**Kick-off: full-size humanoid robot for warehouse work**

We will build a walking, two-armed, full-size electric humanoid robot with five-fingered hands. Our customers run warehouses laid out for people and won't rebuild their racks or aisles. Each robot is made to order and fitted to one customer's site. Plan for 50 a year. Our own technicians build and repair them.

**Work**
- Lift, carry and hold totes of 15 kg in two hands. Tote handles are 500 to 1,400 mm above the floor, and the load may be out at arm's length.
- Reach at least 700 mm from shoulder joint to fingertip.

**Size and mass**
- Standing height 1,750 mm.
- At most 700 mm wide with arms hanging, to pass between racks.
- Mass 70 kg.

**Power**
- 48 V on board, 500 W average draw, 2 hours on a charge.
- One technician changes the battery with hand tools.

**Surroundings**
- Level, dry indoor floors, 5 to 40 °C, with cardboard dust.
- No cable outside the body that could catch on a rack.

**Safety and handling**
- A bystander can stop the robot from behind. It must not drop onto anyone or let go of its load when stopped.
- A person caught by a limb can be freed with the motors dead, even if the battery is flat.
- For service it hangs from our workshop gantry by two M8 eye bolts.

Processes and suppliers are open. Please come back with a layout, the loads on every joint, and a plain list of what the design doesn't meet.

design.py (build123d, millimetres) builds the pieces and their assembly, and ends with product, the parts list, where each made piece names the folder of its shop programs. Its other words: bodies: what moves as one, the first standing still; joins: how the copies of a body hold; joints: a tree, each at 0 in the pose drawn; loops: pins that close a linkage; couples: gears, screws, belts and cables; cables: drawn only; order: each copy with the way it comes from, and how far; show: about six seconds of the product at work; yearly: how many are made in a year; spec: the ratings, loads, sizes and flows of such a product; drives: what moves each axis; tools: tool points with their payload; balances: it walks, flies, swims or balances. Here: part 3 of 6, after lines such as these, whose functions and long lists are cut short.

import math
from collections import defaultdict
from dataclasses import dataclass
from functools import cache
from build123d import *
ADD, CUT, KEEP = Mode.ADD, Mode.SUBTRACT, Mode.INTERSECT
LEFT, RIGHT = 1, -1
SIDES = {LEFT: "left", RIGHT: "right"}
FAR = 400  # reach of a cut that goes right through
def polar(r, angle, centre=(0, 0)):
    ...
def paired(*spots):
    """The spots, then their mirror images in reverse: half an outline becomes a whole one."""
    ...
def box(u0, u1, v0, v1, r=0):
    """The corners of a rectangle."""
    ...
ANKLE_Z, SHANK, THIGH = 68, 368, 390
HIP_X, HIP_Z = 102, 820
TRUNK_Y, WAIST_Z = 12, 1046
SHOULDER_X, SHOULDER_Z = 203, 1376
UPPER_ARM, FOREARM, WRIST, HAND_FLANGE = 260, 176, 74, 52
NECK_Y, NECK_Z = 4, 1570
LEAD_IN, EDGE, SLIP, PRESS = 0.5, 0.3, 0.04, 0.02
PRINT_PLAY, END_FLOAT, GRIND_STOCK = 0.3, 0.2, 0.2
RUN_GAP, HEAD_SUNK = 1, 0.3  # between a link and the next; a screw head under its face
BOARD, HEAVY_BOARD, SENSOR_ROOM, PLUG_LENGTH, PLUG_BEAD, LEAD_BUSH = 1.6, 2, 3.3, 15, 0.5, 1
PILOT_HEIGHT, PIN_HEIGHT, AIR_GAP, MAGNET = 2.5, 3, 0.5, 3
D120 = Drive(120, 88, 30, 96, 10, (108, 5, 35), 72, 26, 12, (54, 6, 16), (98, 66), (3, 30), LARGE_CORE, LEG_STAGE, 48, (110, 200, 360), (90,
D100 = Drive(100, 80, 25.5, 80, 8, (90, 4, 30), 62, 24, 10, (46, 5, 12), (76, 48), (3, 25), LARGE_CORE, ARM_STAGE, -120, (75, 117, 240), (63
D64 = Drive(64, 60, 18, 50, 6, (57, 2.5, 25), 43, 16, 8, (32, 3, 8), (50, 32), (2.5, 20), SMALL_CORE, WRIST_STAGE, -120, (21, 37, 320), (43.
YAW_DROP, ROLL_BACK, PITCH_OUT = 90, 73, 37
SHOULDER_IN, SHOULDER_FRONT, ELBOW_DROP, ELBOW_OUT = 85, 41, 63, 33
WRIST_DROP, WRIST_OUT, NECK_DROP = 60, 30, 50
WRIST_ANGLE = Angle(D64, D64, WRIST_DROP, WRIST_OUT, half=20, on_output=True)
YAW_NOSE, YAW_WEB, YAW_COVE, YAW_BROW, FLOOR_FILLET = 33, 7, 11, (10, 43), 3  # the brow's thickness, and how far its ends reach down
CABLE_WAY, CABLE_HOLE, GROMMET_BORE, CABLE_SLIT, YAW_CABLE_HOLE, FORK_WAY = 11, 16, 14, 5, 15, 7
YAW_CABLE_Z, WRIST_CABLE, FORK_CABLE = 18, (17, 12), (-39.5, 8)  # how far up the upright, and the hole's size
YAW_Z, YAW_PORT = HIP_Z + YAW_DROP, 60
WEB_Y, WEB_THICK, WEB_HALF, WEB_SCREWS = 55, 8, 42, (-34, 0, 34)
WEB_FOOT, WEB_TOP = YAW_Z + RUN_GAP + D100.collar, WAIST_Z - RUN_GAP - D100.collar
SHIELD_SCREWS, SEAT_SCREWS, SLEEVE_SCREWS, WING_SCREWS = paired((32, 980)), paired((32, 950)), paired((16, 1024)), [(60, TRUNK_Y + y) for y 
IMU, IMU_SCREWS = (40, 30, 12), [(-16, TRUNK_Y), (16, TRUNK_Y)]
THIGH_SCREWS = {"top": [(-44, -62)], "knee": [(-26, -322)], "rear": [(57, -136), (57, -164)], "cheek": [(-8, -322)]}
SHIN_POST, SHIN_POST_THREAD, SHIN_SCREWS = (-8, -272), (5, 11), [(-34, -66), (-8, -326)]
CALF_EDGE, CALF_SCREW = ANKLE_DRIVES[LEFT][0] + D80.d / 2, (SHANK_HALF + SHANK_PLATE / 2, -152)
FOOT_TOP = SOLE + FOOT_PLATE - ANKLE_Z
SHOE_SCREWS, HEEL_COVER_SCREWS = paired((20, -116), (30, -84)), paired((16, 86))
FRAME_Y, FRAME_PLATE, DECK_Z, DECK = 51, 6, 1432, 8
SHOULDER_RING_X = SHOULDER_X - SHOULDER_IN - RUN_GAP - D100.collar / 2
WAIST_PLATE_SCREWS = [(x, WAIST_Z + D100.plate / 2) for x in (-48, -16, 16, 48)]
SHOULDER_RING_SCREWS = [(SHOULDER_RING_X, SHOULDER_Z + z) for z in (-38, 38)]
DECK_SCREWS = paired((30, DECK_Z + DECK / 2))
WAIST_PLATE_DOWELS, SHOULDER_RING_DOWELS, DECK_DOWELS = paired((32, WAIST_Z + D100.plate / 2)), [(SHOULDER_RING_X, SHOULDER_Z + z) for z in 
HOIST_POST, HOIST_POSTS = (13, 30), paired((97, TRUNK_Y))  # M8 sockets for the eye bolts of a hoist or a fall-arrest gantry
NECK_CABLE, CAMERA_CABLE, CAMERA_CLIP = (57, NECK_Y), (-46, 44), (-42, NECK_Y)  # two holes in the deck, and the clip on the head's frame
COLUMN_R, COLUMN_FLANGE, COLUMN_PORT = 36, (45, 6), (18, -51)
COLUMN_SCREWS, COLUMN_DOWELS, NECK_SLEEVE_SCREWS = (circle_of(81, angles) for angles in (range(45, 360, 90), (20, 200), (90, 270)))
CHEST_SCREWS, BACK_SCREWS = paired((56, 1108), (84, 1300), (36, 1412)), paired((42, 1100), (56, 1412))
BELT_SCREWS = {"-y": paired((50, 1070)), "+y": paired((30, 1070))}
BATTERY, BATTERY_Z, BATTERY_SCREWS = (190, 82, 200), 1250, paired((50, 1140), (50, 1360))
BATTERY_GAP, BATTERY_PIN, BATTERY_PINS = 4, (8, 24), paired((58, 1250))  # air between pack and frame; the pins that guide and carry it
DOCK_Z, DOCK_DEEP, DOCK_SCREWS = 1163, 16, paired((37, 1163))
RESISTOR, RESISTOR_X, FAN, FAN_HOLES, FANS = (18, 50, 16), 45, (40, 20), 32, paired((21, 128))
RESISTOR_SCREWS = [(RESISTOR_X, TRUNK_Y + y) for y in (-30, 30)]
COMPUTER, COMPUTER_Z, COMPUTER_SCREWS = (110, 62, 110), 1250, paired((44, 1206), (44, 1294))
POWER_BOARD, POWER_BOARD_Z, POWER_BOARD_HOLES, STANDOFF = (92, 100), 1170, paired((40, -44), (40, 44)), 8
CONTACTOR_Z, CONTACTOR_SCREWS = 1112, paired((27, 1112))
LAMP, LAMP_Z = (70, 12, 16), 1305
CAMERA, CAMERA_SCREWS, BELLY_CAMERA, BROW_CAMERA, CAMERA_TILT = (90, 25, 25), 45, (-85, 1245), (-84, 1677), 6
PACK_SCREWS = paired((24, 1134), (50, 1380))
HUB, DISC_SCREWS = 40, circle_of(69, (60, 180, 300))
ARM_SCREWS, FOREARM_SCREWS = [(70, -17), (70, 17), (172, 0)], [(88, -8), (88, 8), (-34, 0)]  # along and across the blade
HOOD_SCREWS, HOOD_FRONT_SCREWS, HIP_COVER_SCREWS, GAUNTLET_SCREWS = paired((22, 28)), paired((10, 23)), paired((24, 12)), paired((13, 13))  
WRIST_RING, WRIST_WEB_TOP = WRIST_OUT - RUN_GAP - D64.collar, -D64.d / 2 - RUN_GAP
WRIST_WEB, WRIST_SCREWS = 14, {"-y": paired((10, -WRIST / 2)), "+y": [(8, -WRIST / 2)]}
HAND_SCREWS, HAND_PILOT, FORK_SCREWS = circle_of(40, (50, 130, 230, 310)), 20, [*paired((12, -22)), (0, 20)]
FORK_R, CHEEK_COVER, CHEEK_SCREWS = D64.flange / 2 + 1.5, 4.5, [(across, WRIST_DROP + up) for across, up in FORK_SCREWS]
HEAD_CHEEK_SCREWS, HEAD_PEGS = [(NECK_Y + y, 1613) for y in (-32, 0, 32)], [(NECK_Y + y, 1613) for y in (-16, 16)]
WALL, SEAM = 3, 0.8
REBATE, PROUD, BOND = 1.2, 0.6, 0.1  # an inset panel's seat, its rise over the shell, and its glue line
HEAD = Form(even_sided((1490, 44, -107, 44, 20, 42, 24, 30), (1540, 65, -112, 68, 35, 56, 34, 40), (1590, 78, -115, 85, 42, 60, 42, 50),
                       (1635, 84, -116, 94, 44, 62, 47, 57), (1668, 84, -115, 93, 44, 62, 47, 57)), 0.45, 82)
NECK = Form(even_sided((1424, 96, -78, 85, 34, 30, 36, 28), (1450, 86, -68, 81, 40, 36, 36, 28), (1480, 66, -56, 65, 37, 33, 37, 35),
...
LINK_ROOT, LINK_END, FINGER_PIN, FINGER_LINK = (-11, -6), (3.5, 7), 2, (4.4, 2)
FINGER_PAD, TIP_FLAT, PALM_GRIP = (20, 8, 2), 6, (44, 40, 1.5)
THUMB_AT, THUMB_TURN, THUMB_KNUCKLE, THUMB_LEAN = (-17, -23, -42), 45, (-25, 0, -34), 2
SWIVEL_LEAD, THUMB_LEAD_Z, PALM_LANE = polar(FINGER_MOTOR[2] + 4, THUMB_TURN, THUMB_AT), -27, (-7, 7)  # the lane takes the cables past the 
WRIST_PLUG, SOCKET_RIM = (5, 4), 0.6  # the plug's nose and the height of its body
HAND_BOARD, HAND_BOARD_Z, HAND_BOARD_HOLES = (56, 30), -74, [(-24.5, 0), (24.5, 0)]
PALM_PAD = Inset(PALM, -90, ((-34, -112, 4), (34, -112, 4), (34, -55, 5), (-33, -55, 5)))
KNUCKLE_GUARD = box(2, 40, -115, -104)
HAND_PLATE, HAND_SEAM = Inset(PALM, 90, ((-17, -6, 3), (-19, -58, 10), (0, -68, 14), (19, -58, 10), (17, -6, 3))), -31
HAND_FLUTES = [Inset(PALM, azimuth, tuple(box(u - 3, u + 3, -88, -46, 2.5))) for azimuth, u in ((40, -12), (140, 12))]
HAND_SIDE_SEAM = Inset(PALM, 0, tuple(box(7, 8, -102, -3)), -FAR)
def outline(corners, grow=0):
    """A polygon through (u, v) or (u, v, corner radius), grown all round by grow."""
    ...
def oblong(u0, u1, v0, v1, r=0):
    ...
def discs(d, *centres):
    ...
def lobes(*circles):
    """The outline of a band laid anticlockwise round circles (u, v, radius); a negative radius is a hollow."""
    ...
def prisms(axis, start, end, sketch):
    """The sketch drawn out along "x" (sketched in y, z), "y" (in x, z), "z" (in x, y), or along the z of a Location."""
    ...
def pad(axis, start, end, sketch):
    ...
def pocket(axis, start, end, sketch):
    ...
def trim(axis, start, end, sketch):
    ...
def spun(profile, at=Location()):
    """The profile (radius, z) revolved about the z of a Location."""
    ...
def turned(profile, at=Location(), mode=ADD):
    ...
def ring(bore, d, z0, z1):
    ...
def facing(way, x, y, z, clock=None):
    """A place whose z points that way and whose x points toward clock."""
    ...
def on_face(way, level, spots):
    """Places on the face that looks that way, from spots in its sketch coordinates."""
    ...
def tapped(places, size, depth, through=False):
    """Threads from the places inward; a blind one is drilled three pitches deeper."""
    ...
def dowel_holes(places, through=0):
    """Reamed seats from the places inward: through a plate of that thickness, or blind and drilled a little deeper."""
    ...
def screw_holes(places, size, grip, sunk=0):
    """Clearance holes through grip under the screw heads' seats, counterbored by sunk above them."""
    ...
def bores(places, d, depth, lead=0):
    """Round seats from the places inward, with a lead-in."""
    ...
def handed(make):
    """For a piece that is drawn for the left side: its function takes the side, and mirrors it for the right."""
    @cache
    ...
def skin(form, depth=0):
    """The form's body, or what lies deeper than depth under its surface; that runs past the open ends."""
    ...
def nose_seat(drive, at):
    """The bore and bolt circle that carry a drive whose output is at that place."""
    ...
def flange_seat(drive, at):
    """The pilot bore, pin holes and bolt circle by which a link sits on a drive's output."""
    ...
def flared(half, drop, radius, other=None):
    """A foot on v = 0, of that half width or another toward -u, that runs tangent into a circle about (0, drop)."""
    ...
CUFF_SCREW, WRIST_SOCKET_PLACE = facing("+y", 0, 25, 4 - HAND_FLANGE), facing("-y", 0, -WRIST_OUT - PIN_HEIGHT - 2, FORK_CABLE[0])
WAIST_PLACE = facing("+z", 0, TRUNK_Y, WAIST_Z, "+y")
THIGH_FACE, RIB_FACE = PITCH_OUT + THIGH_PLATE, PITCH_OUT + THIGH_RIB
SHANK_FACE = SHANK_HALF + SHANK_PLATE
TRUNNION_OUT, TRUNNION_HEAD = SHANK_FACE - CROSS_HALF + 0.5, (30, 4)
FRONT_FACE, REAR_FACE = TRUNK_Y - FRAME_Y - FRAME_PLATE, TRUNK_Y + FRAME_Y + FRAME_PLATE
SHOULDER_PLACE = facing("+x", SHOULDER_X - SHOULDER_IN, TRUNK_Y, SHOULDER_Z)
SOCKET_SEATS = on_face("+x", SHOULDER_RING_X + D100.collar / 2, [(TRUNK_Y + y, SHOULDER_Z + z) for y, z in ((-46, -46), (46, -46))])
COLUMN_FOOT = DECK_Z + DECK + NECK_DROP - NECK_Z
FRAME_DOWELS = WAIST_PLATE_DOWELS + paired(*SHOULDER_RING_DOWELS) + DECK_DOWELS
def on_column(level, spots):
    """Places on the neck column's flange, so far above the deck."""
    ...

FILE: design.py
def rung_ends(screws, size, dowels):
    """Threads and dowel holes in both ends of a piece that stands between the torso's two frames."""
    for way, y in (("-y", TRUNK_Y - FRAME_Y), ("+y", TRUNK_Y + FRAME_Y)):
        tapped(on_face(way, y, screws), size, 11.5)
        dowel_holes(on_face(way, y, dowels))

def make_torso_frame(way):
    """The front ("-y") or the rear ("+y") frame."""
    y0 = FRONT_FACE if way == "-y" else REAR_FACE - FRAME_PLATE
    y1, edge, top = y0 + FRAME_PLATE, SHOULDER_RING_X + D100.collar / 2, DECK_Z + DECK
    with BuildPart() as part:
        pad("y", y0, y1, outline(paired((60, WAIST_Z, 4), (70, 1120, 40), (72, 1240, 40), (edge, SHOULDER_Z - 56, 10), (edge, SHOULDER_Z + 50, 4), (40, top, 10))))
        for side in SIDES:
            pocket("y", y0, y1, outline([(side * x, z, 7) for x, z in ((70, 1322), (100, 1322), (100, 1412), (78, 1412), (62, 1378))]))
        pocket("y", y0, y1, oblong(-40, 40, 1312, 1400, 10))
        screw_holes(on_face("+y", y1, WAIST_PLATE_SCREWS), 5, FRAME_PLATE)
        screw_holes(on_face("+y", y1, paired(*SHOULDER_RING_SCREWS) + DECK_SCREWS), 4, FRAME_PLATE)
        dowel_holes(on_face("+y", y1, FRAME_DOWELS), FRAME_PLATE)
        if way == "-y":
            screw_holes(on_face("+y", y1, CHEST_SCREWS + BELT_SCREWS[way] + paired((CAMERA_SCREWS / 2, BELLY_CAMERA[1]), (CAMERA_SCREWS / 2, LAMP_Z))), 3, FRAME_PLATE)
            tapped(on_face("+y", y1, [(x, POWER_BOARD_Z + z) for x, z in POWER_BOARD_HOLES]), 3, FRAME_PLATE, through=True)
            pocket("y", y0, y1, oblong(-40, 40, 1068, 1114, 10) + oblong(-36, 36, 1130, 1210, 7) + oblong(-46, 46, 1260, 1296, 10))
        else:
            pocket("y", y0, y1, discs(10, *CHEST_SCREWS, *BELT_SCREWS["-y"]))  # a driver reaches the chest's screws through these
            pocket("y", y0, y1, oblong(-30, 30, 1140, 1190, 10))
            screw_holes(on_face("+y", y1 - 3.3, COMPUTER_SCREWS), 3, FRAME_PLATE, 3.3)
            tapped(on_face("+y", y1, BATTERY_SCREWS + CONTACTOR_SCREWS), 5, FRAME_PLATE, through=True)
            bores(on_face("+y", y1, BATTERY_PINS), BATTERY_PIN[0], FRAME_PLATE)
            tapped(on_face("+y", y1, BACK_SCREWS + BELT_SCREWS[way] + PACK_SCREWS + DOCK_SCREWS), 3, FRAME_PLATE, through=True)
    return part.part


def make_waist_plate():
    with BuildPart() as part:
        pad("z", WAIST_Z, WAIST_Z + D100.plate, oblong(-58, 58, TRUNK_Y - FRAME_Y, TRUNK_Y + FRAME_Y, 3))
        flange_seat(D100, WAIST_PLACE)
        rung_ends(WAIST_PLATE_SCREWS, 5, WAIST_PLATE_DOWELS)
        tapped(on_face("+z", WAIST_Z + D100.plate, RESISTOR_SCREWS), 3, D100.plate, through=True)
    return part.part


def make_shoulder_ring():
    with BuildPart() as part:
        pad("x", SHOULDER_RING_X - D100.collar / 2, SHOULDER_RING_X + D100.collar / 2, oblong(TRUNK_Y - FRAME_Y, TRUNK_Y + FRAME_Y, SHOULDER_Z - 50, SHOULDER_Z + 50, 2))
        nose_seat(D100, SHOULDER_PLACE)
        rung_ends(SHOULDER_RING_SCREWS, 4, SHOULDER_RING_DOWELS)
        tapped(SOCKET_SEATS, 3, D100.collar, through=True)
    return part.part


def make_neck_deck():
    """Carries the neck; its two arms reach out to the hoist posts."""
    top, (x, y) = DECK_Z + DECK, HOIST_POSTS[0]
    with BuildPart() as part:
        pad("z", DECK_Z, top, outline(paired((42, y - FRAME_Y, 3), (x + 11, y - 14, 10), (x + 11, y + 14, 10), (42, y + FRAME_Y, 3))))
        pocket("z", DECK_Z, top, discs(50, (0, NECK_Y)) + discs(CABLE_HOLE, NECK_CABLE, CAMERA_CABLE))
        tapped(on_column(0, COLUMN_SCREWS), 3, DECK, through=True)
        dowel_holes(on_column(0, COLUMN_DOWELS), DECK)
        tapped(on_face("+z", top, HOIST_POSTS), 8, DECK, through=True)
        rung_ends(DECK_SCREWS, 4, DECK_DOWELS)
    return part.part


def make_neck_column():
    """A cup that lifts the neck's yaw drive; z = 0 is that drive's output."""
    foot, room, (flange, thick) = COLUMN_FOOT, D64.d / 2 + 1, COLUMN_FLANGE
    with BuildPart() as part:
        turned([(0, -RUN_GAP), (COLUMN_R, -RUN_GAP), (COLUMN_R, foot + thick), (flange, foot + thick), (flange, foot), (room, foot), (room, -RUN_GAP - D64.collar), (0, -RUN_GAP - D64.collar)])
        nose_seat(D64, Location())
        screw_holes(on_face("+z", foot + thick, COLUMN_SCREWS), 3, thick)
        dowel_holes(on_face("-z", foot, COLUMN_DOWELS), thick)
        tapped(on_face("-z", foot, NECK_SLEEVE_SCREWS), 3, thick, through=True)
        pocket("x", -FAR, 0, discs(COLUMN_PORT[0], (0, COLUMN_PORT[1])))
    return part.part


HEAD_PLACE = facing("+x", WRIST_OUT, NECK_Y, NECK_Z)


def make_head_cheek():
    """The metal link between the neck's output and the head's nylon frame."""
    face, (front, _, rear) = WRIST_OUT + D64.plate, HEAD_CHEEK_SCREWS
    with BuildPart() as part:
        pad("x", WRIST_OUT, face, lobes((NECK_Y, NECK_Z, D64.flange / 2), (*rear, 6), (*front, 6)))
        flange_seat(D64, HEAD_PLACE)
        screw_holes(on_face("+x", face, HEAD_CHEEK_SCREWS), 3, D64.plate)
        bores(on_face("+x", face, HEAD_PEGS), 6, D64.plate)
    return part.part


# ---------------------------------------------------------------- covers


def seen_from(azimuth):
    return Plane((0, 0, 0), x_dir=(*polar(1, azimuth), 0), z_dir=(*polar(1, azimuth - 90), 0)).location


def region(inset, grow=0):
    return prisms(seen_from(inset.azimuth), inset.start, FAR, outline(inset.corners, grow))[0]


def columns(seats, length=FAR):
    return [spun(ring(0, BOSS_D, 0, length), at) for at in seats]


def shell(form, seats=(), ribs=()):
    """The form hollowed to a wall, with a boss from each seat out to it."""
    add(skin(form))
    add(skin(form, WALL).cut(*columns(seats), *ribs) if seats or ribs else skin(form, WALL), mode=CUT)


def floor_of(form):
    return prisms("z", form.rows[0][0] - WALL, form.rows[0][0] + WALL, discs(2 * FAR))


def roof_of(form):
    return prisms("z", form.rows[-1][0] - WALL, form.rows[-1][0] + WALL, discs(2 * FAR))


def rebates(*insets):
    for inset in insets:
        add(region(inset, SEAM / 2).cut(skin(inset.form, REBATE)), mode=CUT)
    if windows := [region(inset, -inset.lap) for inset in insets if inset.lap]:
        add(windows, mode=CUT)


def dents(*insets, depth=0.6):
    """Shallow facets, flutes and seams in a shell's face."""
    for inset in insets:
        add(region(inset).cut(skin(inset.form, depth)), mode=CUT)


def fastener_heads(form, spots):
    """The rim and slot of flush heads, formed in the shell"""
    for azimuth, u, z in spots:
        rim = discs(FASTENER_D, (u, z))[0] - discs(FASTENER_D - 2 * SEAM, (u, z))[0]
        for groove in prisms(seen_from(azimuth), 0, FAR, [*rim.faces(), *oblong(u - 0.5, u + 0.5, z - 3, z + 3)]):
            add(groove.cut(skin(form, 0.6)), mode=CUT)


def panel(inset, outside=-PROUD, inside=REBATE - BOND):
    add(region(inset))
    add(skin(inset.form, outside), mode=KEEP)
    add(skin(inset.form, inside), mode=CUT)


def cover_holes(seats):
    """For M3 screws that come from outside, down the bosses."""
    screw_holes([at * Pos(0, 0, COVER_GRIP) for at in seats], 3, COVER_GRIP, FAR / 3)


def pilot_holes(seats, depth=10):
    """For tapping screws that come from inside."""
    bores([at * Rot(180, 0, 0) for at in seats], PILOT, depth)


def part_at(corners, front):
    """Keeps what lies before or behind a parting line, drawn in y, z."""
    (trim if front else pocket)("x", -FAR, FAR, outline(corners, 0 if front else SEAM))


def make_panel(inset):
    """A plain inset panel or trim."""
    with BuildPart() as part:
        panel(inset)
    return part.part


def make_handed_panel(inset, side):
    return handed(lambda: make_panel(inset))(side)


BROW_PLACE = Pos(0, *BROW_CAMERA) * Rot(CAMERA_TILT, 0, 0) * facing("-y", 0, 0, 0, "+x")
BELLY_PLACE = facing("-y", 0, *BELLY_CAMERA, "+x")
HELMET_SEATS, NAPE_SEATS = on_face("-y", -82, HELMET_SCREWS), on_face("+y", 70, NAPE_SCREWS)


def make_helmet():
    with BuildPart() as part:
        shell(HEAD, HELMET_SEATS)
        part_at(box(-FAR, HEAD_SPLIT, 1400, 1800), True)
        pocket("x", -FAR, FAR, outline(JAW))
        rebates(FACE_SEAT, EAR, EAR.on(RIGHT))
        pocket("y", -FAR, -60, outline(BROW_SLOT))
        pilot_holes(HELMET_SEATS)
    return part.part


def make_helmet_back():
    with BuildPart() as part:
        shell(HEAD, NAPE_SEATS)
        part_at(box(-FAR, HEAD_SPLIT, 1400, 1800), False)
        pocket("x", -FAR, FAR, outline(JAW))
        cover_holes(NAPE_SEATS)
    return part.part


def make_face_shield():
    with BuildPart() as part:
        panel(FACE_SHIELD)
        dents(CHEEK_FACET, CHEEK_FACET.on(RIGHT), depth=-BOND)
        pocket("y", -FAR, -60, outline(BROW_SLOT))
    return part.part


@handed
def make_ear_trim():
    with BuildPart() as part:
        panel(EAR_TRIM, -PROUD - 1.4, -PROUD - BOND)
    return part.part


def make_head_frame():
    """Pegged and screwed to the head's cheek: a deck, the camera's cradle and a rear wall for the helmet's screws."""
    (w, h, _), (x, y) = CAMERA, CAMERA_CLIP
    with BuildPart() as part:
        pad("x", WRIST_OUT - 12, WRIST_OUT, oblong(NECK_Y - 38, NECK_Y + 38, 1607, 1620))
        pad("x", WRIST_OUT, WRIST_OUT + 4, discs(6 - BOND, *HEAD_PEGS))
        pad("z", 1614, 1620, oblong(-34, WRIST_OUT, -82, 70, 4))
        pocket("z", 1614, 1620, oblong(-24, 16, -66, 48, 8))
        pad("z", 1614, 1620, oblong(x - 5, -30, y - 4.5, y + 4.5, 2))
        pocket("z", 1614, 1620, discs(DATA_LEAD, CAMERA_CLIP))
        pocket("z", 1614, 1620, oblong(-FAR, x, y - 0.4 * DATA_LEAD, y + 0.4 * DATA_LEAD))  # the camera's lead is pressed in from the side
        pad("y", -82, -78, oblong(-34, 34, 1616, 1660))
        pad("y", 60, 70, oblong(-30, 30, 1616, 1650, 2))
        pad(BROW_PLACE, -4, 0, oblong(-w / 2, w / 2, -19, h / 2, 10))
        pad(BROW_PLACE, 0, 18, oblong(-37, 37, -17.5, -h / 2 - 0.3))
        pilot_holes(on_face("-x", WRIST_OUT, HEAD_CHEEK_SCREWS))
        screw_holes([BROW_PLACE * at for at in on_face("-z", -4, paired((CAMERA_SCREWS / 2, 0)))] + HELMET_SEATS, 3, 4)
        bores(NAPE_SEATS, PILOT, 10)
        bores([BROW_PLACE], 14, 4)
    return part.part


def make_neck_sleeve():
    """Has screws of its own; its floor stands clear of those that hold the column."""
    floor = DECK_Z + DECK + COLUMN_FLANGE[1]
    with BuildPart() as part:
        shell(NECK, ribs=prisms("z", floor, floor + COVER_GRIP, oblong(-16, 16, -FAR, FAR)))
        pocket("x", -FAR, FAR, oblong(FRONT_FACE - 6, REAR_FACE + 6, 1400, floor - 2))
        pocket("z", floor, floor + COVER_GRIP, oblong(-20, 20, NECK_Y - COLUMN_R - 1, NECK_Y + COLUMN_R + 1))
        pocket("x", 0, FAR, oblong(NECK_Y - 20, NECK_Y + 20, NECK_Z - 15, NECK_Z, 3))  # a way for the head's screws
        screw_holes(on_column(COLUMN_FLANGE[1] + COVER_GRIP, NECK_SLEEVE_SCREWS), 3, COVER_GRIP)
    return part.part


def make_collar():
    with BuildPart() as part:
        add(skin(NECK, -COLLAR))
        add(skin(NECK, -BOND), mode=CUT)
        add(skin(TORSO, -1.5), mode=KEEP)
        add(skin(TORSO, WALL).cut(*roof_of(TORSO)), mode=CUT)
    return part.part


CHEST_SEATS, BACK_SEATS, PACK_SEATS = on_face("-y", FRONT_FACE, CHEST_SCREWS), on_face("+y", REAR_FACE, BACK_SCREWS), on_face("+y", REAR_FACE, PACK_SCREWS)


def torso_shell(seats, front):
    """Half of the torso with its neck opening and armholes."""
    shell(TORSO, seats, roof_of(TORSO))
    part_at(TORSO_SPLIT, front)
    add(skin(NECK, -COLLAR - SEAM / 2), mode=CUT)
    pocket("z", DECK_Z, NECK_Z, discs(HOIST_POST[0] + 3.5, *HOIST_POSTS))
    for side in SIDES:
        pocket("x", side * 96, side * FAR, outline(ARMHOLE_OPENING))


def belly_openings():
    """For the camera and the cooling air."""
    w, h, _ = CAMERA
    pocket(BELLY_PLACE, -5, FAR, outline(box(-w / 2, w / 2, -h / 2, h / 2, h / 2), SEAM))
    pocket("y", -FAR, 0, outline(BELLY_VENT))


def make_chest_shell():
    with BuildPart() as part:
        torso_shell(CHEST_SEATS, True)
        rebates(CHEST_PLATE, LIGHT_BAR, BELLY_FRAME, *(inset.on(side) for side in SIDES for inset in (FLANK, FLANK_TRIM, ARMHOLE)))
        dents(BELLY_BEZEL)
        belly_openings()
        pilot_holes(CHEST_SEATS)
    return part.part


def make_back_shell():
    with BuildPart() as part:
        torso_shell(BACK_SEATS, False)
        pocket("y", 0, FAR, outline(paired((66, 1118, 8), (74, 1146), (BATTERY[0] / 2 + 2, 1146), (BATTERY[0] / 2 + 2, 1354, 4), (66, 1392, 8))))
        add(columns(BACK_SEATS, COVER_GRIP))
        cover_holes(BACK_SEATS)
    return part.part


BELT_SEATS = {"-y": on_face("-y", FRONT_FACE, BELT_SCREWS["-y"]), "+y": on_face("+y", REAR_FACE, BELT_SCREWS["+y"])}


def make_belt(way):
    """The front ("-y") or the rear ("+y") half of the band under the torso."""
    floor, top, front = BELT.rows[0][0], BELT.rows[-1][0], way == "-y"
    with BuildPart() as part:
        shell(BELT, BELT_SEATS[way], floor_of(BELT) + roof_of(BELT))
        pocket("z", top - 2 * WALL, top, outline(BELT_ROOM))
        pocket("z", floor, floor + WALL, discs(BELT_HOLE, (0, TRUNK_Y)))
        part_at(box(-FAR, TRUNK_Y, 1000, 1100), front)
        if front:
            pocket("y", -FAR, 0, outline(BELT_ARCH))
        else:
            pocket("y", REAR_FACE, FAR, [face for x in BELT_VENTS for face in oblong(x - 2.5, x + 2.5, floor + 10, top - 8, 2)])
        (pilot_holes if front else cover_holes)(BELT_SEATS[way])
    return part.part


STOP_PLACE = facing("+y", 0, *STOP_BUTTON)
SWITCH_PLACE, CHARGE_PLACE = on_face("-z", PACK.rows[0][0], paired(PACK_PORT))
*RELEASE_PLACES, HOIST_PLACE, RESCUE_PLACE = on_face("+z", PACK.rows[-1][0], RELEASE_PORTS)
FAN_PLACES, FAN_SCREWS = [Pos(x, y, PACK.rows[0][0] + WALL) for x, y in FANS], on_face("-z", 0, box(-FAN_HOLES / 2, FAN_HOLES / 2, -FAN_HOLES / 2, FAN_HOLES / 2)[::2])


def make_battery_cover():
    with BuildPart() as part:
        shell(PACK, PACK_SEATS, floor_of(PACK) + roof_of(PACK) + prisms(STOP_PLACE, -WALL, 40, discs(44)))
        for torso in (skin(TORSO, -SEAM), *prisms("y", 0, 76, oblong(-FAR, FAR, 1000, 1500))):
            add(torso.cut(*columns(PACK_SEATS)), mode=CUT)
        pocket(STOP_PLACE, 0, 40, discs(38))
        bores([STOP_PLACE, SWITCH_PLACE, CHARGE_PLACE, *RELEASE_PLACES, HOIST_PLACE, RESCUE_PLACE], 16 + PRINT_PLAY, 2 * WALL)
        for fan in FAN_PLACES:
            pocket(fan, -WALL - 1, 1, [face for x, half in FAN_SLOTS for face in oblong(x - 2.75, x + 2.75, -half, half, 2)])
            screw_holes([fan * at * Pos(0, 0, WALL) for at in FAN_SCREWS], 3, WALL)
        bores([at * Pos(0, 0, FAR + COVER_GRIP) for at in PACK_SEATS], BOSS_D - 3, FAR)  # room for a screw on its driver
        cover_holes(PACK_SEATS)
    return part.part


def make_belly_frame():
    with BuildPart() as part:
        panel(BELLY_FRAME, 0)
        belly_openings()
    return part.part


def make_belly_panel():
    with BuildPart() as part:
        panel(Inset(TORSO, 0, BELLY_PANEL), -2.5, -BOND)
    return part.part


@handed
def make_flank_trim():
    with BuildPart() as part:
        panel(FLANK_TRIM, -1.5)
        add([prisms("y", -FAR, 0, oblong(60, 130, z, z + 2))[0].cut(skin(TORSO, -0.9)) for z in FLANK_RIBS], mode=CUT)
    return part.part


@handed
def make_armhole_trim():
    with BuildPart() as part:
        panel(ARMHOLE, -2.5 * PROUD)
        pocket("x", 0, FAR, outline(ARMHOLE_OPENING))
    return part.part


@handed
def make_shoulder_socket():
    face = SHOULDER_RING_X + D100.collar / 2
    with BuildPart() as part:
        pad("x", face, face + COVER_GRIP, outline(ARMHOLE_OPENING, 8))
        add(skin(TORSO, WALL + 1), mode=KEEP)
        pocket("x", 0, FAR, discs(106, (TRUNK_Y, SHOULDER_Z)))
        cover_holes(SOCKET_SEATS)
    return part.part


WEB_FRONT, WEB_REAR = TRUNK_Y - WEB_Y - WEB_THICK / 2, TRUNK_Y + WEB_Y + WEB_THICK / 2
SHIELD_SEATS, SEAT_SEATS, SLEEVE_SEATS = on_face("-y", WEB_FRONT, SHIELD_SCREWS), on_face("+y", WEB_REAR, SEAT_SCREWS), on_face("+y", WEB_REAR, SLEEVE_SCREWS)
WING_SEATS = on_face("+z", WEB_FOOT, WING_SCREWS)


def make_waist_sleeve():
    with BuildPart() as part:
        shell(WAIST, SLEEVE_SEATS)
        pocket("x", -FAR, FAR, oblong(TRUNK_Y - 8, TRUNK_Y + 14, 970, 1012, 6))  # drops over the legs' cables
        pocket("z", YAW_Z, YAW_Z + D100.length + 2, discs(D100.d + 4, *paired((HIP_X, TRUNK_Y))))
        cover_holes(SLEEVE_SEATS)
    return part.part


def make_pelvis_shield():
    with BuildPart() as part:
        shell(SHIELD, SHIELD_SEATS, floor_of(SHIELD) + roof_of(SHIELD))
        trim("x", -FAR, FAR, outline([(-FAR, 850), (-20, 850), (-20, 884), (WEB_FRONT - 3, 894), (WEB_FRONT - 3, 960), (WEB_FRONT, 970), (WEB_FRONT, 985.5), (-59, 985.5), (-59, 1010), (-FAR, 1010)]))
        rebates(Inset(SHIELD, 0, tuple(SHIELD_RECESS)))
        pilot_holes(SHIELD_SEATS)
    return part.part


@handed
def make_pelvis_wing():
    lugs = [face for x, y in WING_SCREWS for face in oblong(x - 5, x + 5, *sorted((y - math.copysign(5, y), math.copysign(FAR, y))), 4)]
    with BuildPart() as part:
        shell(PELVIS, ribs=prisms("z", WEB_FOOT, WEB_FOOT + 12, lugs))
        trim("y", -FAR, FAR, outline(WING_FRONT))
        trim("x", 0, FAR, outline(WING_SIDE))
        dents(WING_SCOOP, depth=REBATE)
        pocket(seen_from(55), 0, FAR, outline(WING_SLOT))
        cover_holes(WING_SEATS)
    return part.part


@handed
def make_wing_liner():
    with BuildPart() as part:
        add(skin(PELVIS, WALL + BOND))
        add(skin(PELVIS, WALL + 1.6), mode=CUT)
        trim("y", -FAR, FAR, outline(WING_FRONT, -2))
        trim("x", 0, FAR, outline([(-FAR, 985), (36, 985), (36, 1032), (-FAR, 1060)]))
    return part.part


def make_pelvis_back():
    with BuildPart() as part:
        shell(PELVIS, SEAT_SEATS)
        trim("y", 0, FAR, outline(paired((51, 918, 4), (67, 992, 4))))
        cover_holes(SEAT_SEATS)
    return part.part


BROW_FACE = ROLL_BACK + RUN_GAP + D120.collar + YAW_BROW[0]
HIP_COVER_SEATS = on_face("+y", BROW_FACE, [(x, YAW_DROP - up) for x, up in HIP_COVER_SCREWS])


def make_hip_cover():
    """A hood over the roll drive and its cable."""
    r, top, back = D120.d / 2 + 1, YAW_DROP - 5, ROLL_BACK + D120.length + 1

    def hood(grow):
        body = prisms("y", 50 + grow, back + grow, lobes((0, 0, r + grow), (32, top - 8, 8 + grow), (-32, top - 8, 8 + grow)))[0]
        return body.cut(*prisms("x", -FAR, FAR, outline([(110, top + 1), (170, 70), (170, 120), (110, 120)], -grow)))

    with BuildPart() as part:
        add(hood(WALL))
        add(hood(0).cut(*columns(HIP_COVER_SEATS)), mode=CUT)
        trim("x", -FAR, FAR, outline([(56, 4, 6), (FAR, 4), (FAR, 100), (BROW_FACE, 100), (BROW_FACE, 28, 3), (56, 28, 12)]))
        cover_holes(HIP_COVER_SEATS)
    return part.part


def make_joint_disc(d, high, screws):
    """The domed caps of shoulders, hips and knees; the larger have a tunnel for the cable."""
    r = d / 2
    with BuildPart() as part:
        turned([(0, high), (0.5 * r, high, d), (r, 0.45 * high, 2), (r, 0), (0.5 * r, 0), (0.45 * r, high - WALL), (0, high - WALL)])
        if d == DISC_D:
            pocket("z", 0, 2.5, oblong(0, d, -CABLE_WAY / 2, CABLE_WAY / 2))
            pocket("z", high / 2, high, [face for x, y in screws for face in lobes((x, y, 2.5), (0.8 * x, 0.8 * y, 2))])  # each screw lies in a radial slot
        else:
            turned(ring(d - 14, d - 12, high / 2, high), mode=CUT)
        cover_holes(on_face("+z", 0, screws))
    return part.part


THIGH_SEATS = {"front": on_face("+x", RIB_FACE, THIGH_SCREWS["top"]) + on_face("+x", THIGH_FACE, THIGH_SCREWS["knee"]) + on_face("-x", -THIGH_FACE, THIGH_SCREWS["cheek"]),
               "rear": on_face("+x", RIB_FACE, THIGH_SCREWS["rear"])}


@handed
def make_thigh_shell():
    with BuildPart() as part:
        shell(THIGH_SKIN, THIGH_SEATS["front"])
        part_at(THIGH_SPLIT, True)
        pocket("y", -FAR, FAR, outline(THIGH_TOP) + outline(KNEE_NOTCH))
        pocket("x", -FAR, FAR, discs(2 * KNEE_CLEAR, (0, -THIGH)))
        rebates(THIGH_PANEL, THIGH_DIMPLE)
        fastener_heads(THIGH_SKIN, THIGH_FASTENERS)
        cover_holes(THIGH_SEATS["front"])
    return part.part


@handed
def make_thigh_panel():
    with BuildPart() as part:
        panel(THIGH_PANEL)
        cover_holes(THIGH_SEATS["front"])
    return part.part


@handed
def make_thigh_back():
    with BuildPart() as part:
        shell(THIGH_SKIN, THIGH_SEATS["rear"])
        part_at(THIGH_SPLIT, False)
        trim("x", -FAR, FAR, outline(THIGH_REAR))
        rebates(*THIGH_TRIMS.values())
        cover_holes(THIGH_SEATS["rear"])
    return part.part


SHIN_SEATS = on_face("+x", SHANK_FACE, SHIN_SCREWS) + on_face("-x", -SHANK_FACE, SHIN_SCREWS[:1])

@handed
def make_shin_shell():
    with BuildPart() as part:
        shell(SHIN_SKIN, SHIN_SEATS)
        part_at(SHIN_SPLIT, True)
        pocket("y", -FAR, 0, outline(ANKLE_NOTCH))
        pocket("x", -FAR, FAR, discs(2 * KNEE_CLEAR) + discs(2 * ANKLE_CLEAR, (0, -SHANK)))
        rebates(CALF_PANEL, CALF_TRIM)
        fastener_heads(SHIN_SKIN, SHIN_FASTENERS)
        cover_holes(SHIN_SEATS)
    return part.part


CALF_BACK = paired((SHANK_FACE, -80), (SHANK_FACE, -162), (SHANK_FACE - 4, -222))  # it narrows downward, where the rods swing in
CALF_SEATS = on_face("+y", CALF_EDGE, paired(CALF_SCREW))


def make_calf_cover():
    """Over the ankle drives and their cable, between the two rods."""
    def body(grow):
        return prisms("x", -FAR, FAR, outline(CALF_SIDE, grow))[0] & prisms("y", -FAR, FAR, outline(CALF_BACK, grow))[0]

    with BuildPart() as part:
        add(body(0))
        add(body(-WALL).cut(*columns(CALF_SEATS)), mode=CUT)
        trim("x", -FAR, FAR, oblong(CALF_EDGE, FAR, -FAR, CALF_TOP))
        cover_holes(CALF_SEATS)
    return part.part


@handed
def make_knee_pad():
    with BuildPart() as part:
        add(skin(KNEE_PAD))
        pocket("x", -FAR, FAR, outline([(0, -120), (-44, -120), (-44, -34), (-58, -14, 10), (-56, 40), (0, 40)]))
        add(skin(SHIN_SKIN, -BOND), mode=CUT)
        rebates(KNEE_CUSHION)
    return part.part


def make_knee_cushion():
    with BuildPart() as part:
        panel(KNEE_CUSHION)
        pocket("y", -FAR, 0, outline(KNEE_LIGHT, SEAM / 2))
    return part.part


SHOE_SEATS, HEEL_SEATS = on_face("+z", FOOT_TOP, SHOE_SCREWS), on_face("+z", FOOT_TOP, HEEL_COVER_SCREWS)


@handed
def make_shoe():
    with BuildPart() as part:
        shell(SHOE, SHOE_SEATS, roof_of(SHOE))
        trim("x", -FAR, FAR, outline(SHOE_SIDE))
        pocket("z", -FAR, FAR, outline(paired((26, SHOE_MOUTH, 8), (42, -24, 8), (42, 20))))
        pad("y", SHOE_MOUTH - COVER_GRIP, SHOE_MOUTH, discs(TRUNNION_HEAD[0]))  # the round tongue before the roll axis
        rebates(TOE_CAP, SHOE_TRIM)
        dents(TOE_SEAM)
        pilot_holes(SHOE_SEATS)
    return part.part


def make_heel_cover():
    with BuildPart() as part:
        shell(HEEL, HEEL_SEATS, roof_of(HEEL))
        dents(HEEL_WINDOW, HEEL_WINDOW.on(RIGHT), depth=REBATE)
        pilot_holes(HEEL_SEATS)
    return part.part


HOOD_SEATS = on_face("+y", RUN_GAP + D100.collar - SHOULDER_FRONT, [(up - SHOULDER_IN, z) for z, up in HOOD_SCREWS])
HOOD_FRONT_SEATS = on_face("-y", RUN_GAP - SHOULDER_FRONT, [(up - SHOULDER_IN, z) for z, up in HOOD_FRONT_SCREWS])


def hood_body(grow, front):
    return prisms("y", front, HOOD_BACK + grow, lobes((0, 0, HOOD_R + grow), (-SHOULDER_IN, 0, 44 + grow)))[0]


@handed
def make_shoulder_hood():
    front = RUN_GAP - SHOULDER_FRONT
    with BuildPart() as part:
        add(hood_body(0, front))
        fillet(part.edges().group_by(Axis.Y)[-1], 5)
        add(hood_body(-WALL - 0.5, front).cut(*columns(HOOD_SEATS)), mode=CUT)
        pocket("x", -FAR, HOOD_ROOT, discs(FAR))
        cover_holes(HOOD_SEATS)
    return part.part


@handed
def make_shoulder_front():
    """Closes the hood between the torso and the arm's disc."""
    face = RUN_GAP - SHOULDER_FRONT
    with BuildPart() as part:
        add(hood_body(0, face - COVER_GRIP))
        trim("y", -FAR, face, outline([(HOOD_ROOT, -FAR), (-42, -FAR), (-42, 0), (-18, 0), (-18, FAR), (HOOD_ROOT, FAR)]))
        pocket("y", -FAR, 0, discs(DISC_D + 2 * SEAM))
        cover_holes(HOOD_FRONT_SEATS)
    return part.part


def make_shoulder_collar():
    """A cone round the upper arm's hub, under the disc: it hides the drive's screws. z = 0 is the frame's face, and x points down the arm."""
    d, deep = SHOULDER_COLLAR
    with BuildPart() as part:
        turned([(0, 0), (DISC_D / 2 + 3, 0, 3), (d / 2, -deep), (0, -deep)])
        pocket("z", -deep, 0, lobes((0, 0, HUB + BOND), (d, 0, HUB + BOND)))
        pocket("x", 16, FAR, discs(FAR))
    return part.part


@handed
def make_shoulder_cap():
    with BuildPart() as part:
        pad("y", -FAR, FAR, outline(SHOULDER_CAP))
        trim("x", -FAR, FAR, outline(paired((20, 0), (32, 56, 14), (18, 81, 6))))
        add(hood_body(BOND, -FAR), mode=CUT)
    return part.part


ARM_FACE = -SHOULDER_FRONT - D100.plate
ARM_SEATS = on_face("-y", ARM_FACE, [(across, -along) for along, across in ARM_SCREWS[1:]])


def arm_shell(front):
    ties = [face for x, z in ARM_TIES for face in oblong(*sorted((x - math.copysign(5, x), math.copysign(FAR, x))), z - 5, z + 5, 4)]
    shell(ARM_SKIN, ARM_SEATS, prisms("y", ARM_SPLIT - 12, ARM_SPLIT + 12, ties))
    part_at(box(-FAR, ARM_SPLIT, -FAR, FAR), front)
    arm_edges()


def arm_edges():
    pocket("y", -FAR, FAR, outline(ARM_TOP) + oblong(-FAR, FAR, -FAR, ARM_END))
    pocket("x", -FAR, FAR, outline(ARM_CROOK))
    pocket("y", ARM_FACE + 4, FAR, discs(2 * ARM_CLEAR))
    pocket("x", -FAR, 0, outline(ARM_VENT))
    pocket("y", ARM_FACE - DISC_HIGH, 0, discs(DISC_D + 2 * SEAM))
    add(prisms("y", -FAR, 0, discs(DISC_D + 2 * SEAM))[0].cut(*prisms("x", 8, FAR, discs(FAR))), mode=CUT)


@handed
def make_arm_shell():
    with BuildPart() as part:
        arm_shell(True)
        rebates(ARM_PANEL, ARM_LINER)
        dents(ARM_GUTTER, depth=1.6)
        cover_holes(ARM_SEATS)
        bores(on_face("+y", ARM_SPLIT, ARM_TIES), PILOT, 10)
    return part.part


@handed
def make_arm_panel():
    with BuildPart() as part:
        panel(ARM_PANEL)
        add(region(ARM_SLOT), mode=CUT)
    return part.part


@handed
def make_arm_liner():
    with BuildPart() as part:
        panel(ARM_LINER)
        arm_edges()
    return part.part


@handed
def make_arm_back():
    with BuildPart() as part:
        arm_shell(False)
        add(columns(on_face("+y", ARM_SPLIT, ARM_TIES), COVER_GRIP))
        cover_holes(on_face("+y", ARM_SPLIT, ARM_TIES))
    return part.part


FOREARM_FACE = ELBOW_OUT + D100.plate
FOREARM_SEATS = on_face("+x", FOREARM_FACE, [(across, -along) for along, across in FOREARM_SCREWS])
EAR_FACE = FOREARM_FACE + 8


@handed
def make_forearm_shell():
    """A sleeve round the twist drive, with an ear that covers the elbow's outer side."""
    r, end = FOREARM_D / 2, WRIST_DROP - FOREARM + SEAM / 2

    def ear(grow):
        return prisms(facing("+x", 0, 0, end, "+y"), ELBOW_OUT + RUN_GAP, EAR_FACE + grow, flared(33 + grow, -end, FOREARM_EAR + grow))[0]

    with BuildPart() as part:
        add(ear(0))
        fillet(part.edges().group_by(Axis.X)[-1].sort_by(Axis.Z)[1:], 7)
        pad("z", end, -20, discs(FOREARM_D))
        pocket("y", -FAR, FAR, outline([(-FAR, FOREARM_TOP - 8), (0, FOREARM_TOP - 8, 60), (ELBOW_OUT + RUN_GAP, FOREARM_TOP - 4), (ELBOW_OUT + RUN_GAP, 0), (-FAR, 0)]))
        pocket("x", -FAR, ELBOW_OUT + RUN_GAP, outline(ELBOW_CROOK))
        add(ear(-WALL - 0.5).fuse(*prisms("z", end, -20, discs(2 * (r - WALL)))).cut(*columns(FOREARM_SEATS)), mode=CUT)
        pocket("x", EAR_FACE - REBATE, FAR, outline(ELBOW_PANEL, SEAM / 2))
        add(spun(ring(FOREARM_D - REBATE, FOREARM_D + 1, FOREARM_SEAM, FOREARM_SEAM + 1)).cut(*prisms("x", ELBOW_OUT, FAR, discs(FAR))), mode=CUT)
        cover_holes(FOREARM_SEATS)
    return part.part


@handed
def make_elbow_panel():
    with BuildPart() as part:
        pad("x", EAR_FACE - REBATE + BOND, EAR_FACE + 1.2, outline(ELBOW_PANEL))
        pocket("x", EAR_FACE + 0.4, FAR, [face for z in range(-36, 22, 5) for face in oblong(-20, 6, z, z + 2)] + oblong(12, 18, -50, -14, 2.5))
        cover_holes(FOREARM_SEATS)
    return part.part


CHEEK_FACE = WRIST_OUT + D64.plate
CHEEK_SEATS, GAUNTLET_SEATS = (on_face("+x", CHEEK_FACE, [(y, WRIST_DROP - up) for y, up in spots]) for spots in (CHEEK_SCREWS, GAUNTLET_SCREWS))
FORK_SEATS = on_face("-y", -CHEEK_FACE, FORK_SCREWS)


def gauntlet(depth):
    top = WRIST_DROP - SEAM / 2
    return spun([(0, top), (FOREARM_D / 2 - depth, top), (FOREARM_D / 2 - 1 - depth, 30, 120), (44 - depth, -36), (0, -36)])


@handed
def make_gauntlet():
    """Turns with the wrist: a cone with a long tongue inside and an arch over the cheek outside."""
    with BuildPart() as part:
        add(gauntlet(0))
        add(gauntlet(WALL).cut(*columns(GAUNTLET_SEATS)), mode=CUT)
        add(prisms("z", -FAR, GAUNTLET_HEM, discs(FAR))[0].fuse(*prisms("x", 0, FAR, discs(GAUNTLET_ARCH))).cut(*prisms("x", -FAR, 0, outline(TONGUE))), mode=CUT)
        add(prisms("x", -FAR, 0, outline(TONGUE_PANEL, SEAM / 2))[0].cut(gauntlet(REBATE)), mode=CUT)
        cover_holes(GAUNTLET_SEATS)
    return part.part


def make_cheek_cap():
    """Goes on last, over the wrist's screws and its cable."""
    r = FORK_R + WALL
    with BuildPart() as part:
        pad("x", WRIST_OUT + RUN_GAP, CHEEK_FACE + CHEEK_COVER, lobes((0, 0, r), (0, WRIST_DROP, r)))
        fillet(part.edges().group_by(Axis.X)[-1], 3.5)
        add(prisms("x", 0, CHEEK_FACE + CHEEK_COVER - COVER_GRIP, lobes((0, 0, FORK_R + 0.5), (0, WRIST_DROP, FORK_R + 0.5)))[0].cut(*columns(CHEEK_SEATS)), mode=CUT)
        trim("x", 0, FAR, discs(GAUNTLET_ARCH - 2 * SEAM))
        cover_holes(CHEEK_SEATS)
    return part.part


def make_tongue_panel():
    with BuildPart() as part:
        add(gauntlet(-PROUD))
        add(gauntlet(REBATE - BOND), mode=CUT)
        trim("x", -FAR, 0, outline(TONGUE_PANEL))
    return part.part


WRIST_SEATS = {"-y": on_face("-y", RUN_GAP - WRIST_OUT, WRIST_SCREWS["-y"]), "+y": on_face("+y", WRIST_WEB, WRIST_SCREWS["+y"])}


def wrist_shell(way):
    """Half of two crossed barrels and the waist between them."""
    face, room, inside = WRIST_OUT - RUN_GAP, WRIST_R - COVER_GRIP, WRIST_RING - 1

    def barrels(r):
        waist = prisms("z", -WRIST, 0, oblong(5 - r, face, -face, r - 5, r - room + 4))
        return prisms("x", 2 - r, face, discs(2 * r))[0].fuse(*prisms("y", -face, r - 2, discs(2 * r, (0, -WRIST))), *waist)

    add(barrels(WRIST_R))
    pad("z", room - WRIST, -22, oblong(4.5 - WRIST_R, face + 0.5, -face - 4.5, face - 2, 4))
    add(barrels(room).cut(*columns(WRIST_SEATS[way])), mode=CUT)
    add(prisms("x", inside, FAR, oblong(-room, room, -WRIST, 0))[0].cut(*prisms("y", -inside, FAR, discs(2 * WRIST_R, (0, -WRIST)))), mode=CUT)
    pocket("x", inside, room - 0.2, oblong(-room, face, -WRIST, -WRIST / 2 - 5))  # slides over the lower ring
    flutes = [spun(ring(2 * WRIST_R - REBATE, 2 * WRIST_R + 1, y, y + 1.5), facing("+y", 0, 0, -WRIST)) for y in WRIST_RIBS]
    add([flute.cut(*prisms("z", WRIST_RIBS_TOP, 0, discs(FAR))) for flute in flutes], mode=CUT)
    part_at(box(-FAR, 0, -FAR, FAR), way == "-y")
    cover_holes(WRIST_SEATS[way])


@handed
def make_wrist_front():
    with BuildPart() as part:
        wrist_shell("-y")
    return part.part


@handed
def make_wrist_back():
    with BuildPart() as part:
        wrist_shell("+y")
    return part.part


def make_cuff(front):
    """Half a cup round the hand flange; the front half has the round cheek."""
    r, seats = CUFF_D / 2, FORK_SEATS if front else [CUFF_SCREW]

    def cheek(grow):
        return outline(paired((WRIST_ANGLE.half + 1 + grow, -HAND_FLANGE), (FORK_R + 1 + grow, FORK_R + grow, FORK_R - 1 + grow)))

    with BuildPart() as part:
        turned([(0, -HAND_FLANGE), (r, -HAND_FLANGE, 4), (r, CUFF_TOP), (0, CUFF_TOP)])
        pad("y", -CHEEK_FACE - CHEEK_COVER, -WRIST_OUT - RUN_GAP, cheek(WALL))
        fillet(part.edges().group_by(Axis.Y)[0], 3.5)
        room = prisms("z", -HAND_FLANGE, 0, discs(CUFF_D - 2 * WALL))[0].fuse(*prisms("y", COVER_GRIP - CHEEK_COVER - CHEEK_FACE, 0, cheek(0.7)))
        add(room.cut(*columns(seats)), mode=CUT)
        part_at(box(-FAR, 0, -FAR, FAR), front)
        cover_holes(seats)
    return part.part


# ---------------------------------------------------------------- hand
# A digit is drawn about its knuckle: it points down, its pins lie along y, and it bends toward -x.

FINGER_PLACES = {name: Pos(0, k * FINGER_PITCH, KNUCKLE_Z + drop) for name, (k, drop, _) in FINGERS.items()}
SWIVEL_PLACE = Pos(*THUMB_AT) * Rot(0, 0, THUMB_TURN) * facing("+x", 0, 0, 0, "-y")
THUMB_PLACE = Pos(*THUMB_AT) * Pos(*THUMB_KNUCKLE) * Rot(0, THUMB_LEAN, 0) * Rot(0, 0, 180)
MOTOR_SCREW = facing("+x", FINGER_MOTOR[0] / 2 + 2, 0, MOTOR_SCREW_Z)
HAND_BOARD_PLACE = facing("-x", 4, 0, HAND_BOARD_Z, "-y")
PALM_GRIP_PLACE = Pos(-18, 0, -86) * Rot(0, -4.5, 0) * facing("-x", 0, 0, 0)
SWIVEL_KEY = Pos(*THUMB_AT) * facing("+x", 0, 0, 0, "-y")  # the swivel's key stands square to the thumb's base
EAR_GAP = FINGER_MOTOR[1] / 2 + 0.3
ARM_PLACES = [facing("-y", 0, y, 0, "+x") for y in (-EAR_GAP, EAR_GAP + KNUCKLE_ARM_THICK)]


def key_section(play=0):
    """The square shaft of the finger drives: key steel, DIN 6880."""
    half = (KNUCKLE_KEY + play) / 2
    return oblong(-half, half, -half, half)


def make_knuckle_arm():
    with BuildPart() as part:
        pad("z", 0, KNUCKLE_ARM_THICK, lobes(*KNUCKLE_ARM))
        pocket("z", 0, KNUCKLE_ARM_THICK, key_section(SLIP / 2))
    return part.part


def key_seats(at):
    """The key's way through two ears, and in the inner face of each a bed for its steel arm."""
    across, deep = at * Plane.XZ.location, EAR_GAP + KNUCKLE_ARM_THICK + BOND
    pocket(across, -FINGER_HALF, FINGER_HALF, key_section(2 * BOND))
    pocket(across, -deep, deep, lobes(*((u, v, r + BOND) for u, v, r in KNUCKLE_ARM)))


def motor_pocket(at, way_out):
    """The seat of a finger drive, its screw's hole, and a way for its leads."""
    (w, _, length), half = FINGER_MOTOR, (MOTOR_BODY + PRINT_PLAY) / 2
    pocket(at, 0, length + PRINT_PLAY, oblong(-w / 2 - PRINT_PLAY, w / 2, -half, half, 2))
    pocket(at, 0, length + way_out, discs(6))
    screw_holes([at * MOTOR_SCREW], 2, 2, 40)


@handed
def make_palm():
    w, h = HAND_BOARD
    with BuildPart() as part:
        add(skin(PALM))
        rebates(PALM_PAD)
        dents(Inset(PALM, 0, tuple(box(-FAR, FAR, HAND_SEAM, HAND_SEAM + 1)), -FAR), *HAND_FLUTES)
        dents(HAND_SIDE_SEAM, depth=REBATE)
        add(region(HAND_PLATE) & skin(PALM, -2))
        pad("z", 0, 3, discs(HAND_PILOT - 0.4))
        pocket(HAND_BOARD_PLACE, -5, FAR, oblong(-w / 2 - 1, w / 2 + 1, -h / 2 - 4, h / 2 + 1, 2))
        pocket("x", -7, 5, oblong(-35, 35, HAND_BOARD_Z - h / 2 - 4, HAND_BOARD_Z - 4, 2))
        pad(HAND_BOARD_PLACE, -6, 0, discs(5.5, *HAND_BOARD_HOLES))
        bores([HAND_BOARD_PLACE * Pos(*spot) for spot in HAND_BOARD_HOLES], 1.7, 6)
        pocket("z", HAND_BOARD_Z, 3, discs(14))
        x, y, z = THUMB_AT
        pocket("z", z - FINGER_HALF - 1, z + FINGER_HALF + 1, oblong(-FAR, x + 11, -FAR, y + 11, 11))
        pocket("z", HAND_BOARD_Z, -14, lobes((0, 0, 6), (*PALM_LANE, 5)))
        for at in FINGER_PLACES.values():
            motor_pocket(at, 6)
        motor_pocket(SWIVEL_PLACE, 6)
        pocket("z", HAND_BOARD_Z + h / 2 + 2, z + 1, lobes((0, 0, 4), (*SWIVEL_LEAD, 3.5)))
        pocket(Plane((0, 0, THUMB_LEAD_Z), z_dir=(x, y, 0)).location, 0, FAR, discs(4))
        bores(on_face("+z", 0, HAND_SCREWS), 5, 10)  # M4 heat-set inserts
    return part.part


def grip_outline(size):
    length, width, _ = size
    return oblong(-length / 2, length / 2, -width / 2, width / 2, 3)


def make_grip(size):
    """The rubber facing of a fingertip or a palm."""
    with BuildPart() as part:
        pad("z", 0, size[2], grip_outline(size))
    return part.part


@handed
def make_palm_pad():
    """The lid over the hand's board; the same two screws hold both."""
    seats = [HAND_BOARD_PLACE * Pos(*spot, BOARD) for spot in HAND_BOARD_HOLES]
    with BuildPart() as part:
        panel(PALM_PAD)
        add(prisms(PALM_GRIP_PLACE, -WALL, 0, grip_outline(PALM_GRIP))[0].cut(skin(PALM)))  # a flat land for the rubber
        add([spun(ring(0, 6.2, 0, 30), at) & skin(PALM) for at in seats])
        screw_holes([at * Pos(0, 0, COVER_GRIP) for at in seats], 2, COVER_GRIP, 30)
    return part.part


@handed
def make_knuckle_guard():
    with BuildPart() as part:
        pad("y", -FAR, FAR, outline(KNUCKLE_GUARD))
        add(skin(PALM, -2.5), mode=KEEP)
        add(skin(PALM, -BOND), mode=CUT)
    return part.part


@handed
def make_thumb_base():
    """Swings on the thumb's first drive and holds its second."""
    x, y, z = THUMB_AT
    with BuildPart() as part:
        pad("z", z - FINGER_HALF, z + FINGER_HALF, lobes((x, y, 8), (x - 20, y, KNUCKLE_R)))
        pad(THUMB_PLACE, MOTOR_NECK, 41, oblong(-12.5, 13, -9.5, 9.5, 6))
        pocket("z", z - EAR_GAP, z + EAR_GAP, oblong(x - 9, FAR, -FAR, FAR) + discs(FINGER_MOTOR[0] + 2, (x, y)))
        key_seats(SWIVEL_KEY)
        motor_pocket(THUMB_PLACE, 12)
    return part.part


def make_phalanx():
    groove = FINGER_LINK[1] / 2 + PRINT_PLAY
    with BuildPart() as part:
        pad("y", -FINGER_HALF, FINGER_HALF, lobes((0, 0, KNUCKLE_R), (0, -PHALANX / 2, 9.5), (0, -PHALANX, 7.5), (1, -PHALANX / 2, 9.5)))
        trim("z", -FAR, FAR, oblong(-9.6, 10.6, -FINGER_HALF, FINGER_HALF, 5))
        pocket("y", -EAR_GAP, EAR_GAP, outline([(-12, 12), (-12, -60), (12, -60), (12, -28), (6.8, -28), (6.8, -9), (12, -9), (12, 12)]))
        pocket("y", -groove, groove, oblong(0, 8.2, -PHALANX, 0))  # the link lies here when the finger is closed
        pocket("y", -FAR, FAR, discs(FINGER_PIN - 2 * PRESS, (0, -PHALANX)))
        key_seats(Location())
    return part.part


def make_fingertip(length):
    """Drawn about the middle joint."""
    tongue = EAR_GAP - 0.3
    with BuildPart() as part:
        turned([(0, -8.2), (8.4, -8.2, 1), (8.2, -length / 2, 60), (6.6, -length, 6), (0, -length)])
        turned([(7.2, -0.45 * length), (9, 1.2 - 0.45 * length), (9, -1.2 - 0.45 * length)], mode=CUT)  # the crease of the last joint
        pocket("y", -FAR, FAR, outline([(-TIP_FLAT, -length), (-TIP_FLAT, -10.5), (-12, -8.5), (-12, -length)]))  # the rubber's seat
        pad("y", -tongue, tongue, lobes((0, 0, 7), (0, -12, 6), (*LINK_END, 2.6)))
        pocket("y", -FINGER_LINK[1] / 2 - 0.3, FINGER_LINK[1] / 2 + 0.3, outline([(-10, 10), (-10, 2.4), (1.5, 2.4), (1.5, -8), (12, -8), (12, 10)]))
        pocket("y", -FAR, FAR, discs(FINGER_PIN + PRINT_PLAY) + discs(FINGER_PIN - 2 * PRESS, LINK_END))
    return part.part


LINK_SPAN = math.dist(LINK_ROOT, (LINK_END[0], LINK_END[1] - PHALANX))


def link_root(back):
    """The link's fixed pin, turned back about the knuckle."""
    return (Rot(0, -back, 0) * Pos(LINK_ROOT[0], 0, LINK_ROOT[1])).position


def curl(bent):
    """How far the link turns the tip when the knuckle is so far bent."""
    reach, arm = link_root(bent) + Vector(0, 0, PHALANX), math.hypot(*LINK_END)
    return math.degrees(math.atan2(reach.X, reach.Z) + math.acos((reach.length ** 2 + arm ** 2 - LINK_SPAN ** 2) / (2 * reach.length * arm)) - math.atan2(*LINK_END))


def make_finger_link():
    span, (width, thick) = LINK_SPAN, FINGER_LINK
    with BuildPart() as part:
        pad("z", 0, thick, lobes((0, 0, width / 2), (span, 0, width / 2)))
        pocket("z", 0, thick, discs(FINGER_PIN + 0.1, (0, 0), (span, 0)))
    return part.part


def make_finger_motor(spread=0, lug=True):
    """Coreless motor, spur stages, worm and wheel in one case, with a forked lug at its head; the thumb's lug is turned by its spread."""
    (w, t, length), root = FINGER_MOTOR, link_root(spread)
    with BuildPart() as part:
        if lug:
            pad("y", -t / 2, t / 2, lobes((0, 0, 7), (root.X, root.Z, 2.3)))
            pocket("y", -FINGER_LINK[1] / 2 - 0.2, FINGER_LINK[1] / 2 + 0.2, discs(40))
        pad("y", -t / 2, t / 2, lobes((0, 0, w / 2), (0, MOTOR_NECK, w / 2)))
        pad("z", MOTOR_NECK, length, oblong(-w / 2, w / 2, -MOTOR_BODY / 2, MOTOR_BODY / 2, 2))
        pocket("y", -FAR, FAR, discs(FINGER_HUB + 0.06) + discs(FINGER_PIN, (root.X, root.Z)))
        tapped([facing("+x", w / 2, 0, MOTOR_SCREW_Z)], 2, 4, through=True)
    return part.part


def make_finger_hub():
    with BuildPart() as part:
        pad("y", -FINGER_MOTOR[1] / 2, FINGER_MOTOR[1] / 2, discs(FINGER_HUB))
        pocket("y", -FAR, FAR, key_section())
    return part.part


def make_wrist_socket():
    """Sits in the hand's fork; its pigtail is plugged into the hand's board before the palm is shut. z = 0 is the underside of its rim."""
    (_, d), deep = FORK_CABLE, PIN_HEIGHT + 2
    with BuildPart() as part:
        turned([(0, -deep), (d / 2 - EDGE, -deep), (d / 2 - SLIP, EDGE - deep), (d / 2 - SLIP, 0), (d / 2 + 0.4, 0), (d / 2 + 0.4, SOCKET_RIM), (0, SOCKET_RIM)])
        bores([Pos(0, 0, SOCKET_RIM)], WRIST_PLUG[0], deep - 1, EDGE)
    return part.part


def make_wrist_plug():
    """A low right-angle plug on the tail of the wrist's last drive; the cuff keeps it in."""
    nose, high = WRIST_PLUG
    with BuildPart() as part:
        pad("z", 0, high, discs(FORK_CABLE[1] + 0.4))
        pad("z", -3.5, 0, discs(nose + 2 * PRESS))
    return part.part


def make_knuckle_shaft():
    with BuildPart() as part:
        pad("y", -FINGER_HALF, FINGER_HALF, key_section())
    return part.part


# ---------------------------------------------------------------- boards and bought electric units


def make_board(size, holes, d, thick=BOARD):
    with BuildPart() as part:
        pad("z", 0, thick, oblong(-size[0] / 2, size[0] / 2, -size[1] / 2, size[1] / 2, 2))
        pocket("z", 0, thick, discs(d, *holes))
    return part.part


def make_camera():
    w, h, deep = CAMERA
    with BuildPart() as part:
        pad("z", 0, deep, oblong(-w / 2, w / 2, -h / 2, h / 2, h / 2))
        pocket("z", deep - 1.5, deep, outline(box(-w / 2, w / 2, -h / 2, h / 2, h / 2), -2))
        tapped(on_face("-z", 0, paired((CAMERA_SCREWS / 2, 0))), 3, 6, through=True)
    return part.part


def make_camera_window():
    w, h, _ = CAMERA
    with BuildPart() as part:
        pad("z", 0, 1, outline(box(-w / 2, w / 2, -h / 2, h / 2, h / 2), -2.3))
    return part.part


def make_lamp():
    w, h, deep = LAMP
    with BuildPart() as part:
        pad("z", 0, deep, oblong(-w / 2, w / 2, -h / 2, h / 2, 2))
        tapped(on_face("-z", 0, paired((CAMERA_SCREWS / 2, 0))), 3, 6, through=True)
    return part.part


def make_inertial_unit():
    w, deep, h = IMU
    with BuildPart() as part:
        pad("z", 0, h, oblong(-w / 2, w / 2, -deep / 2, deep / 2, 3))
        screw_holes(on_face("+z", h, [(x, y - TRUNK_Y) for x, y in IMU_SCREWS]), 3, h)
    return part.part


def battery_plug(play=0):
    return outline(box(-16, 16, DOCK_Z - 7, DOCK_Z + 7, 3), play)
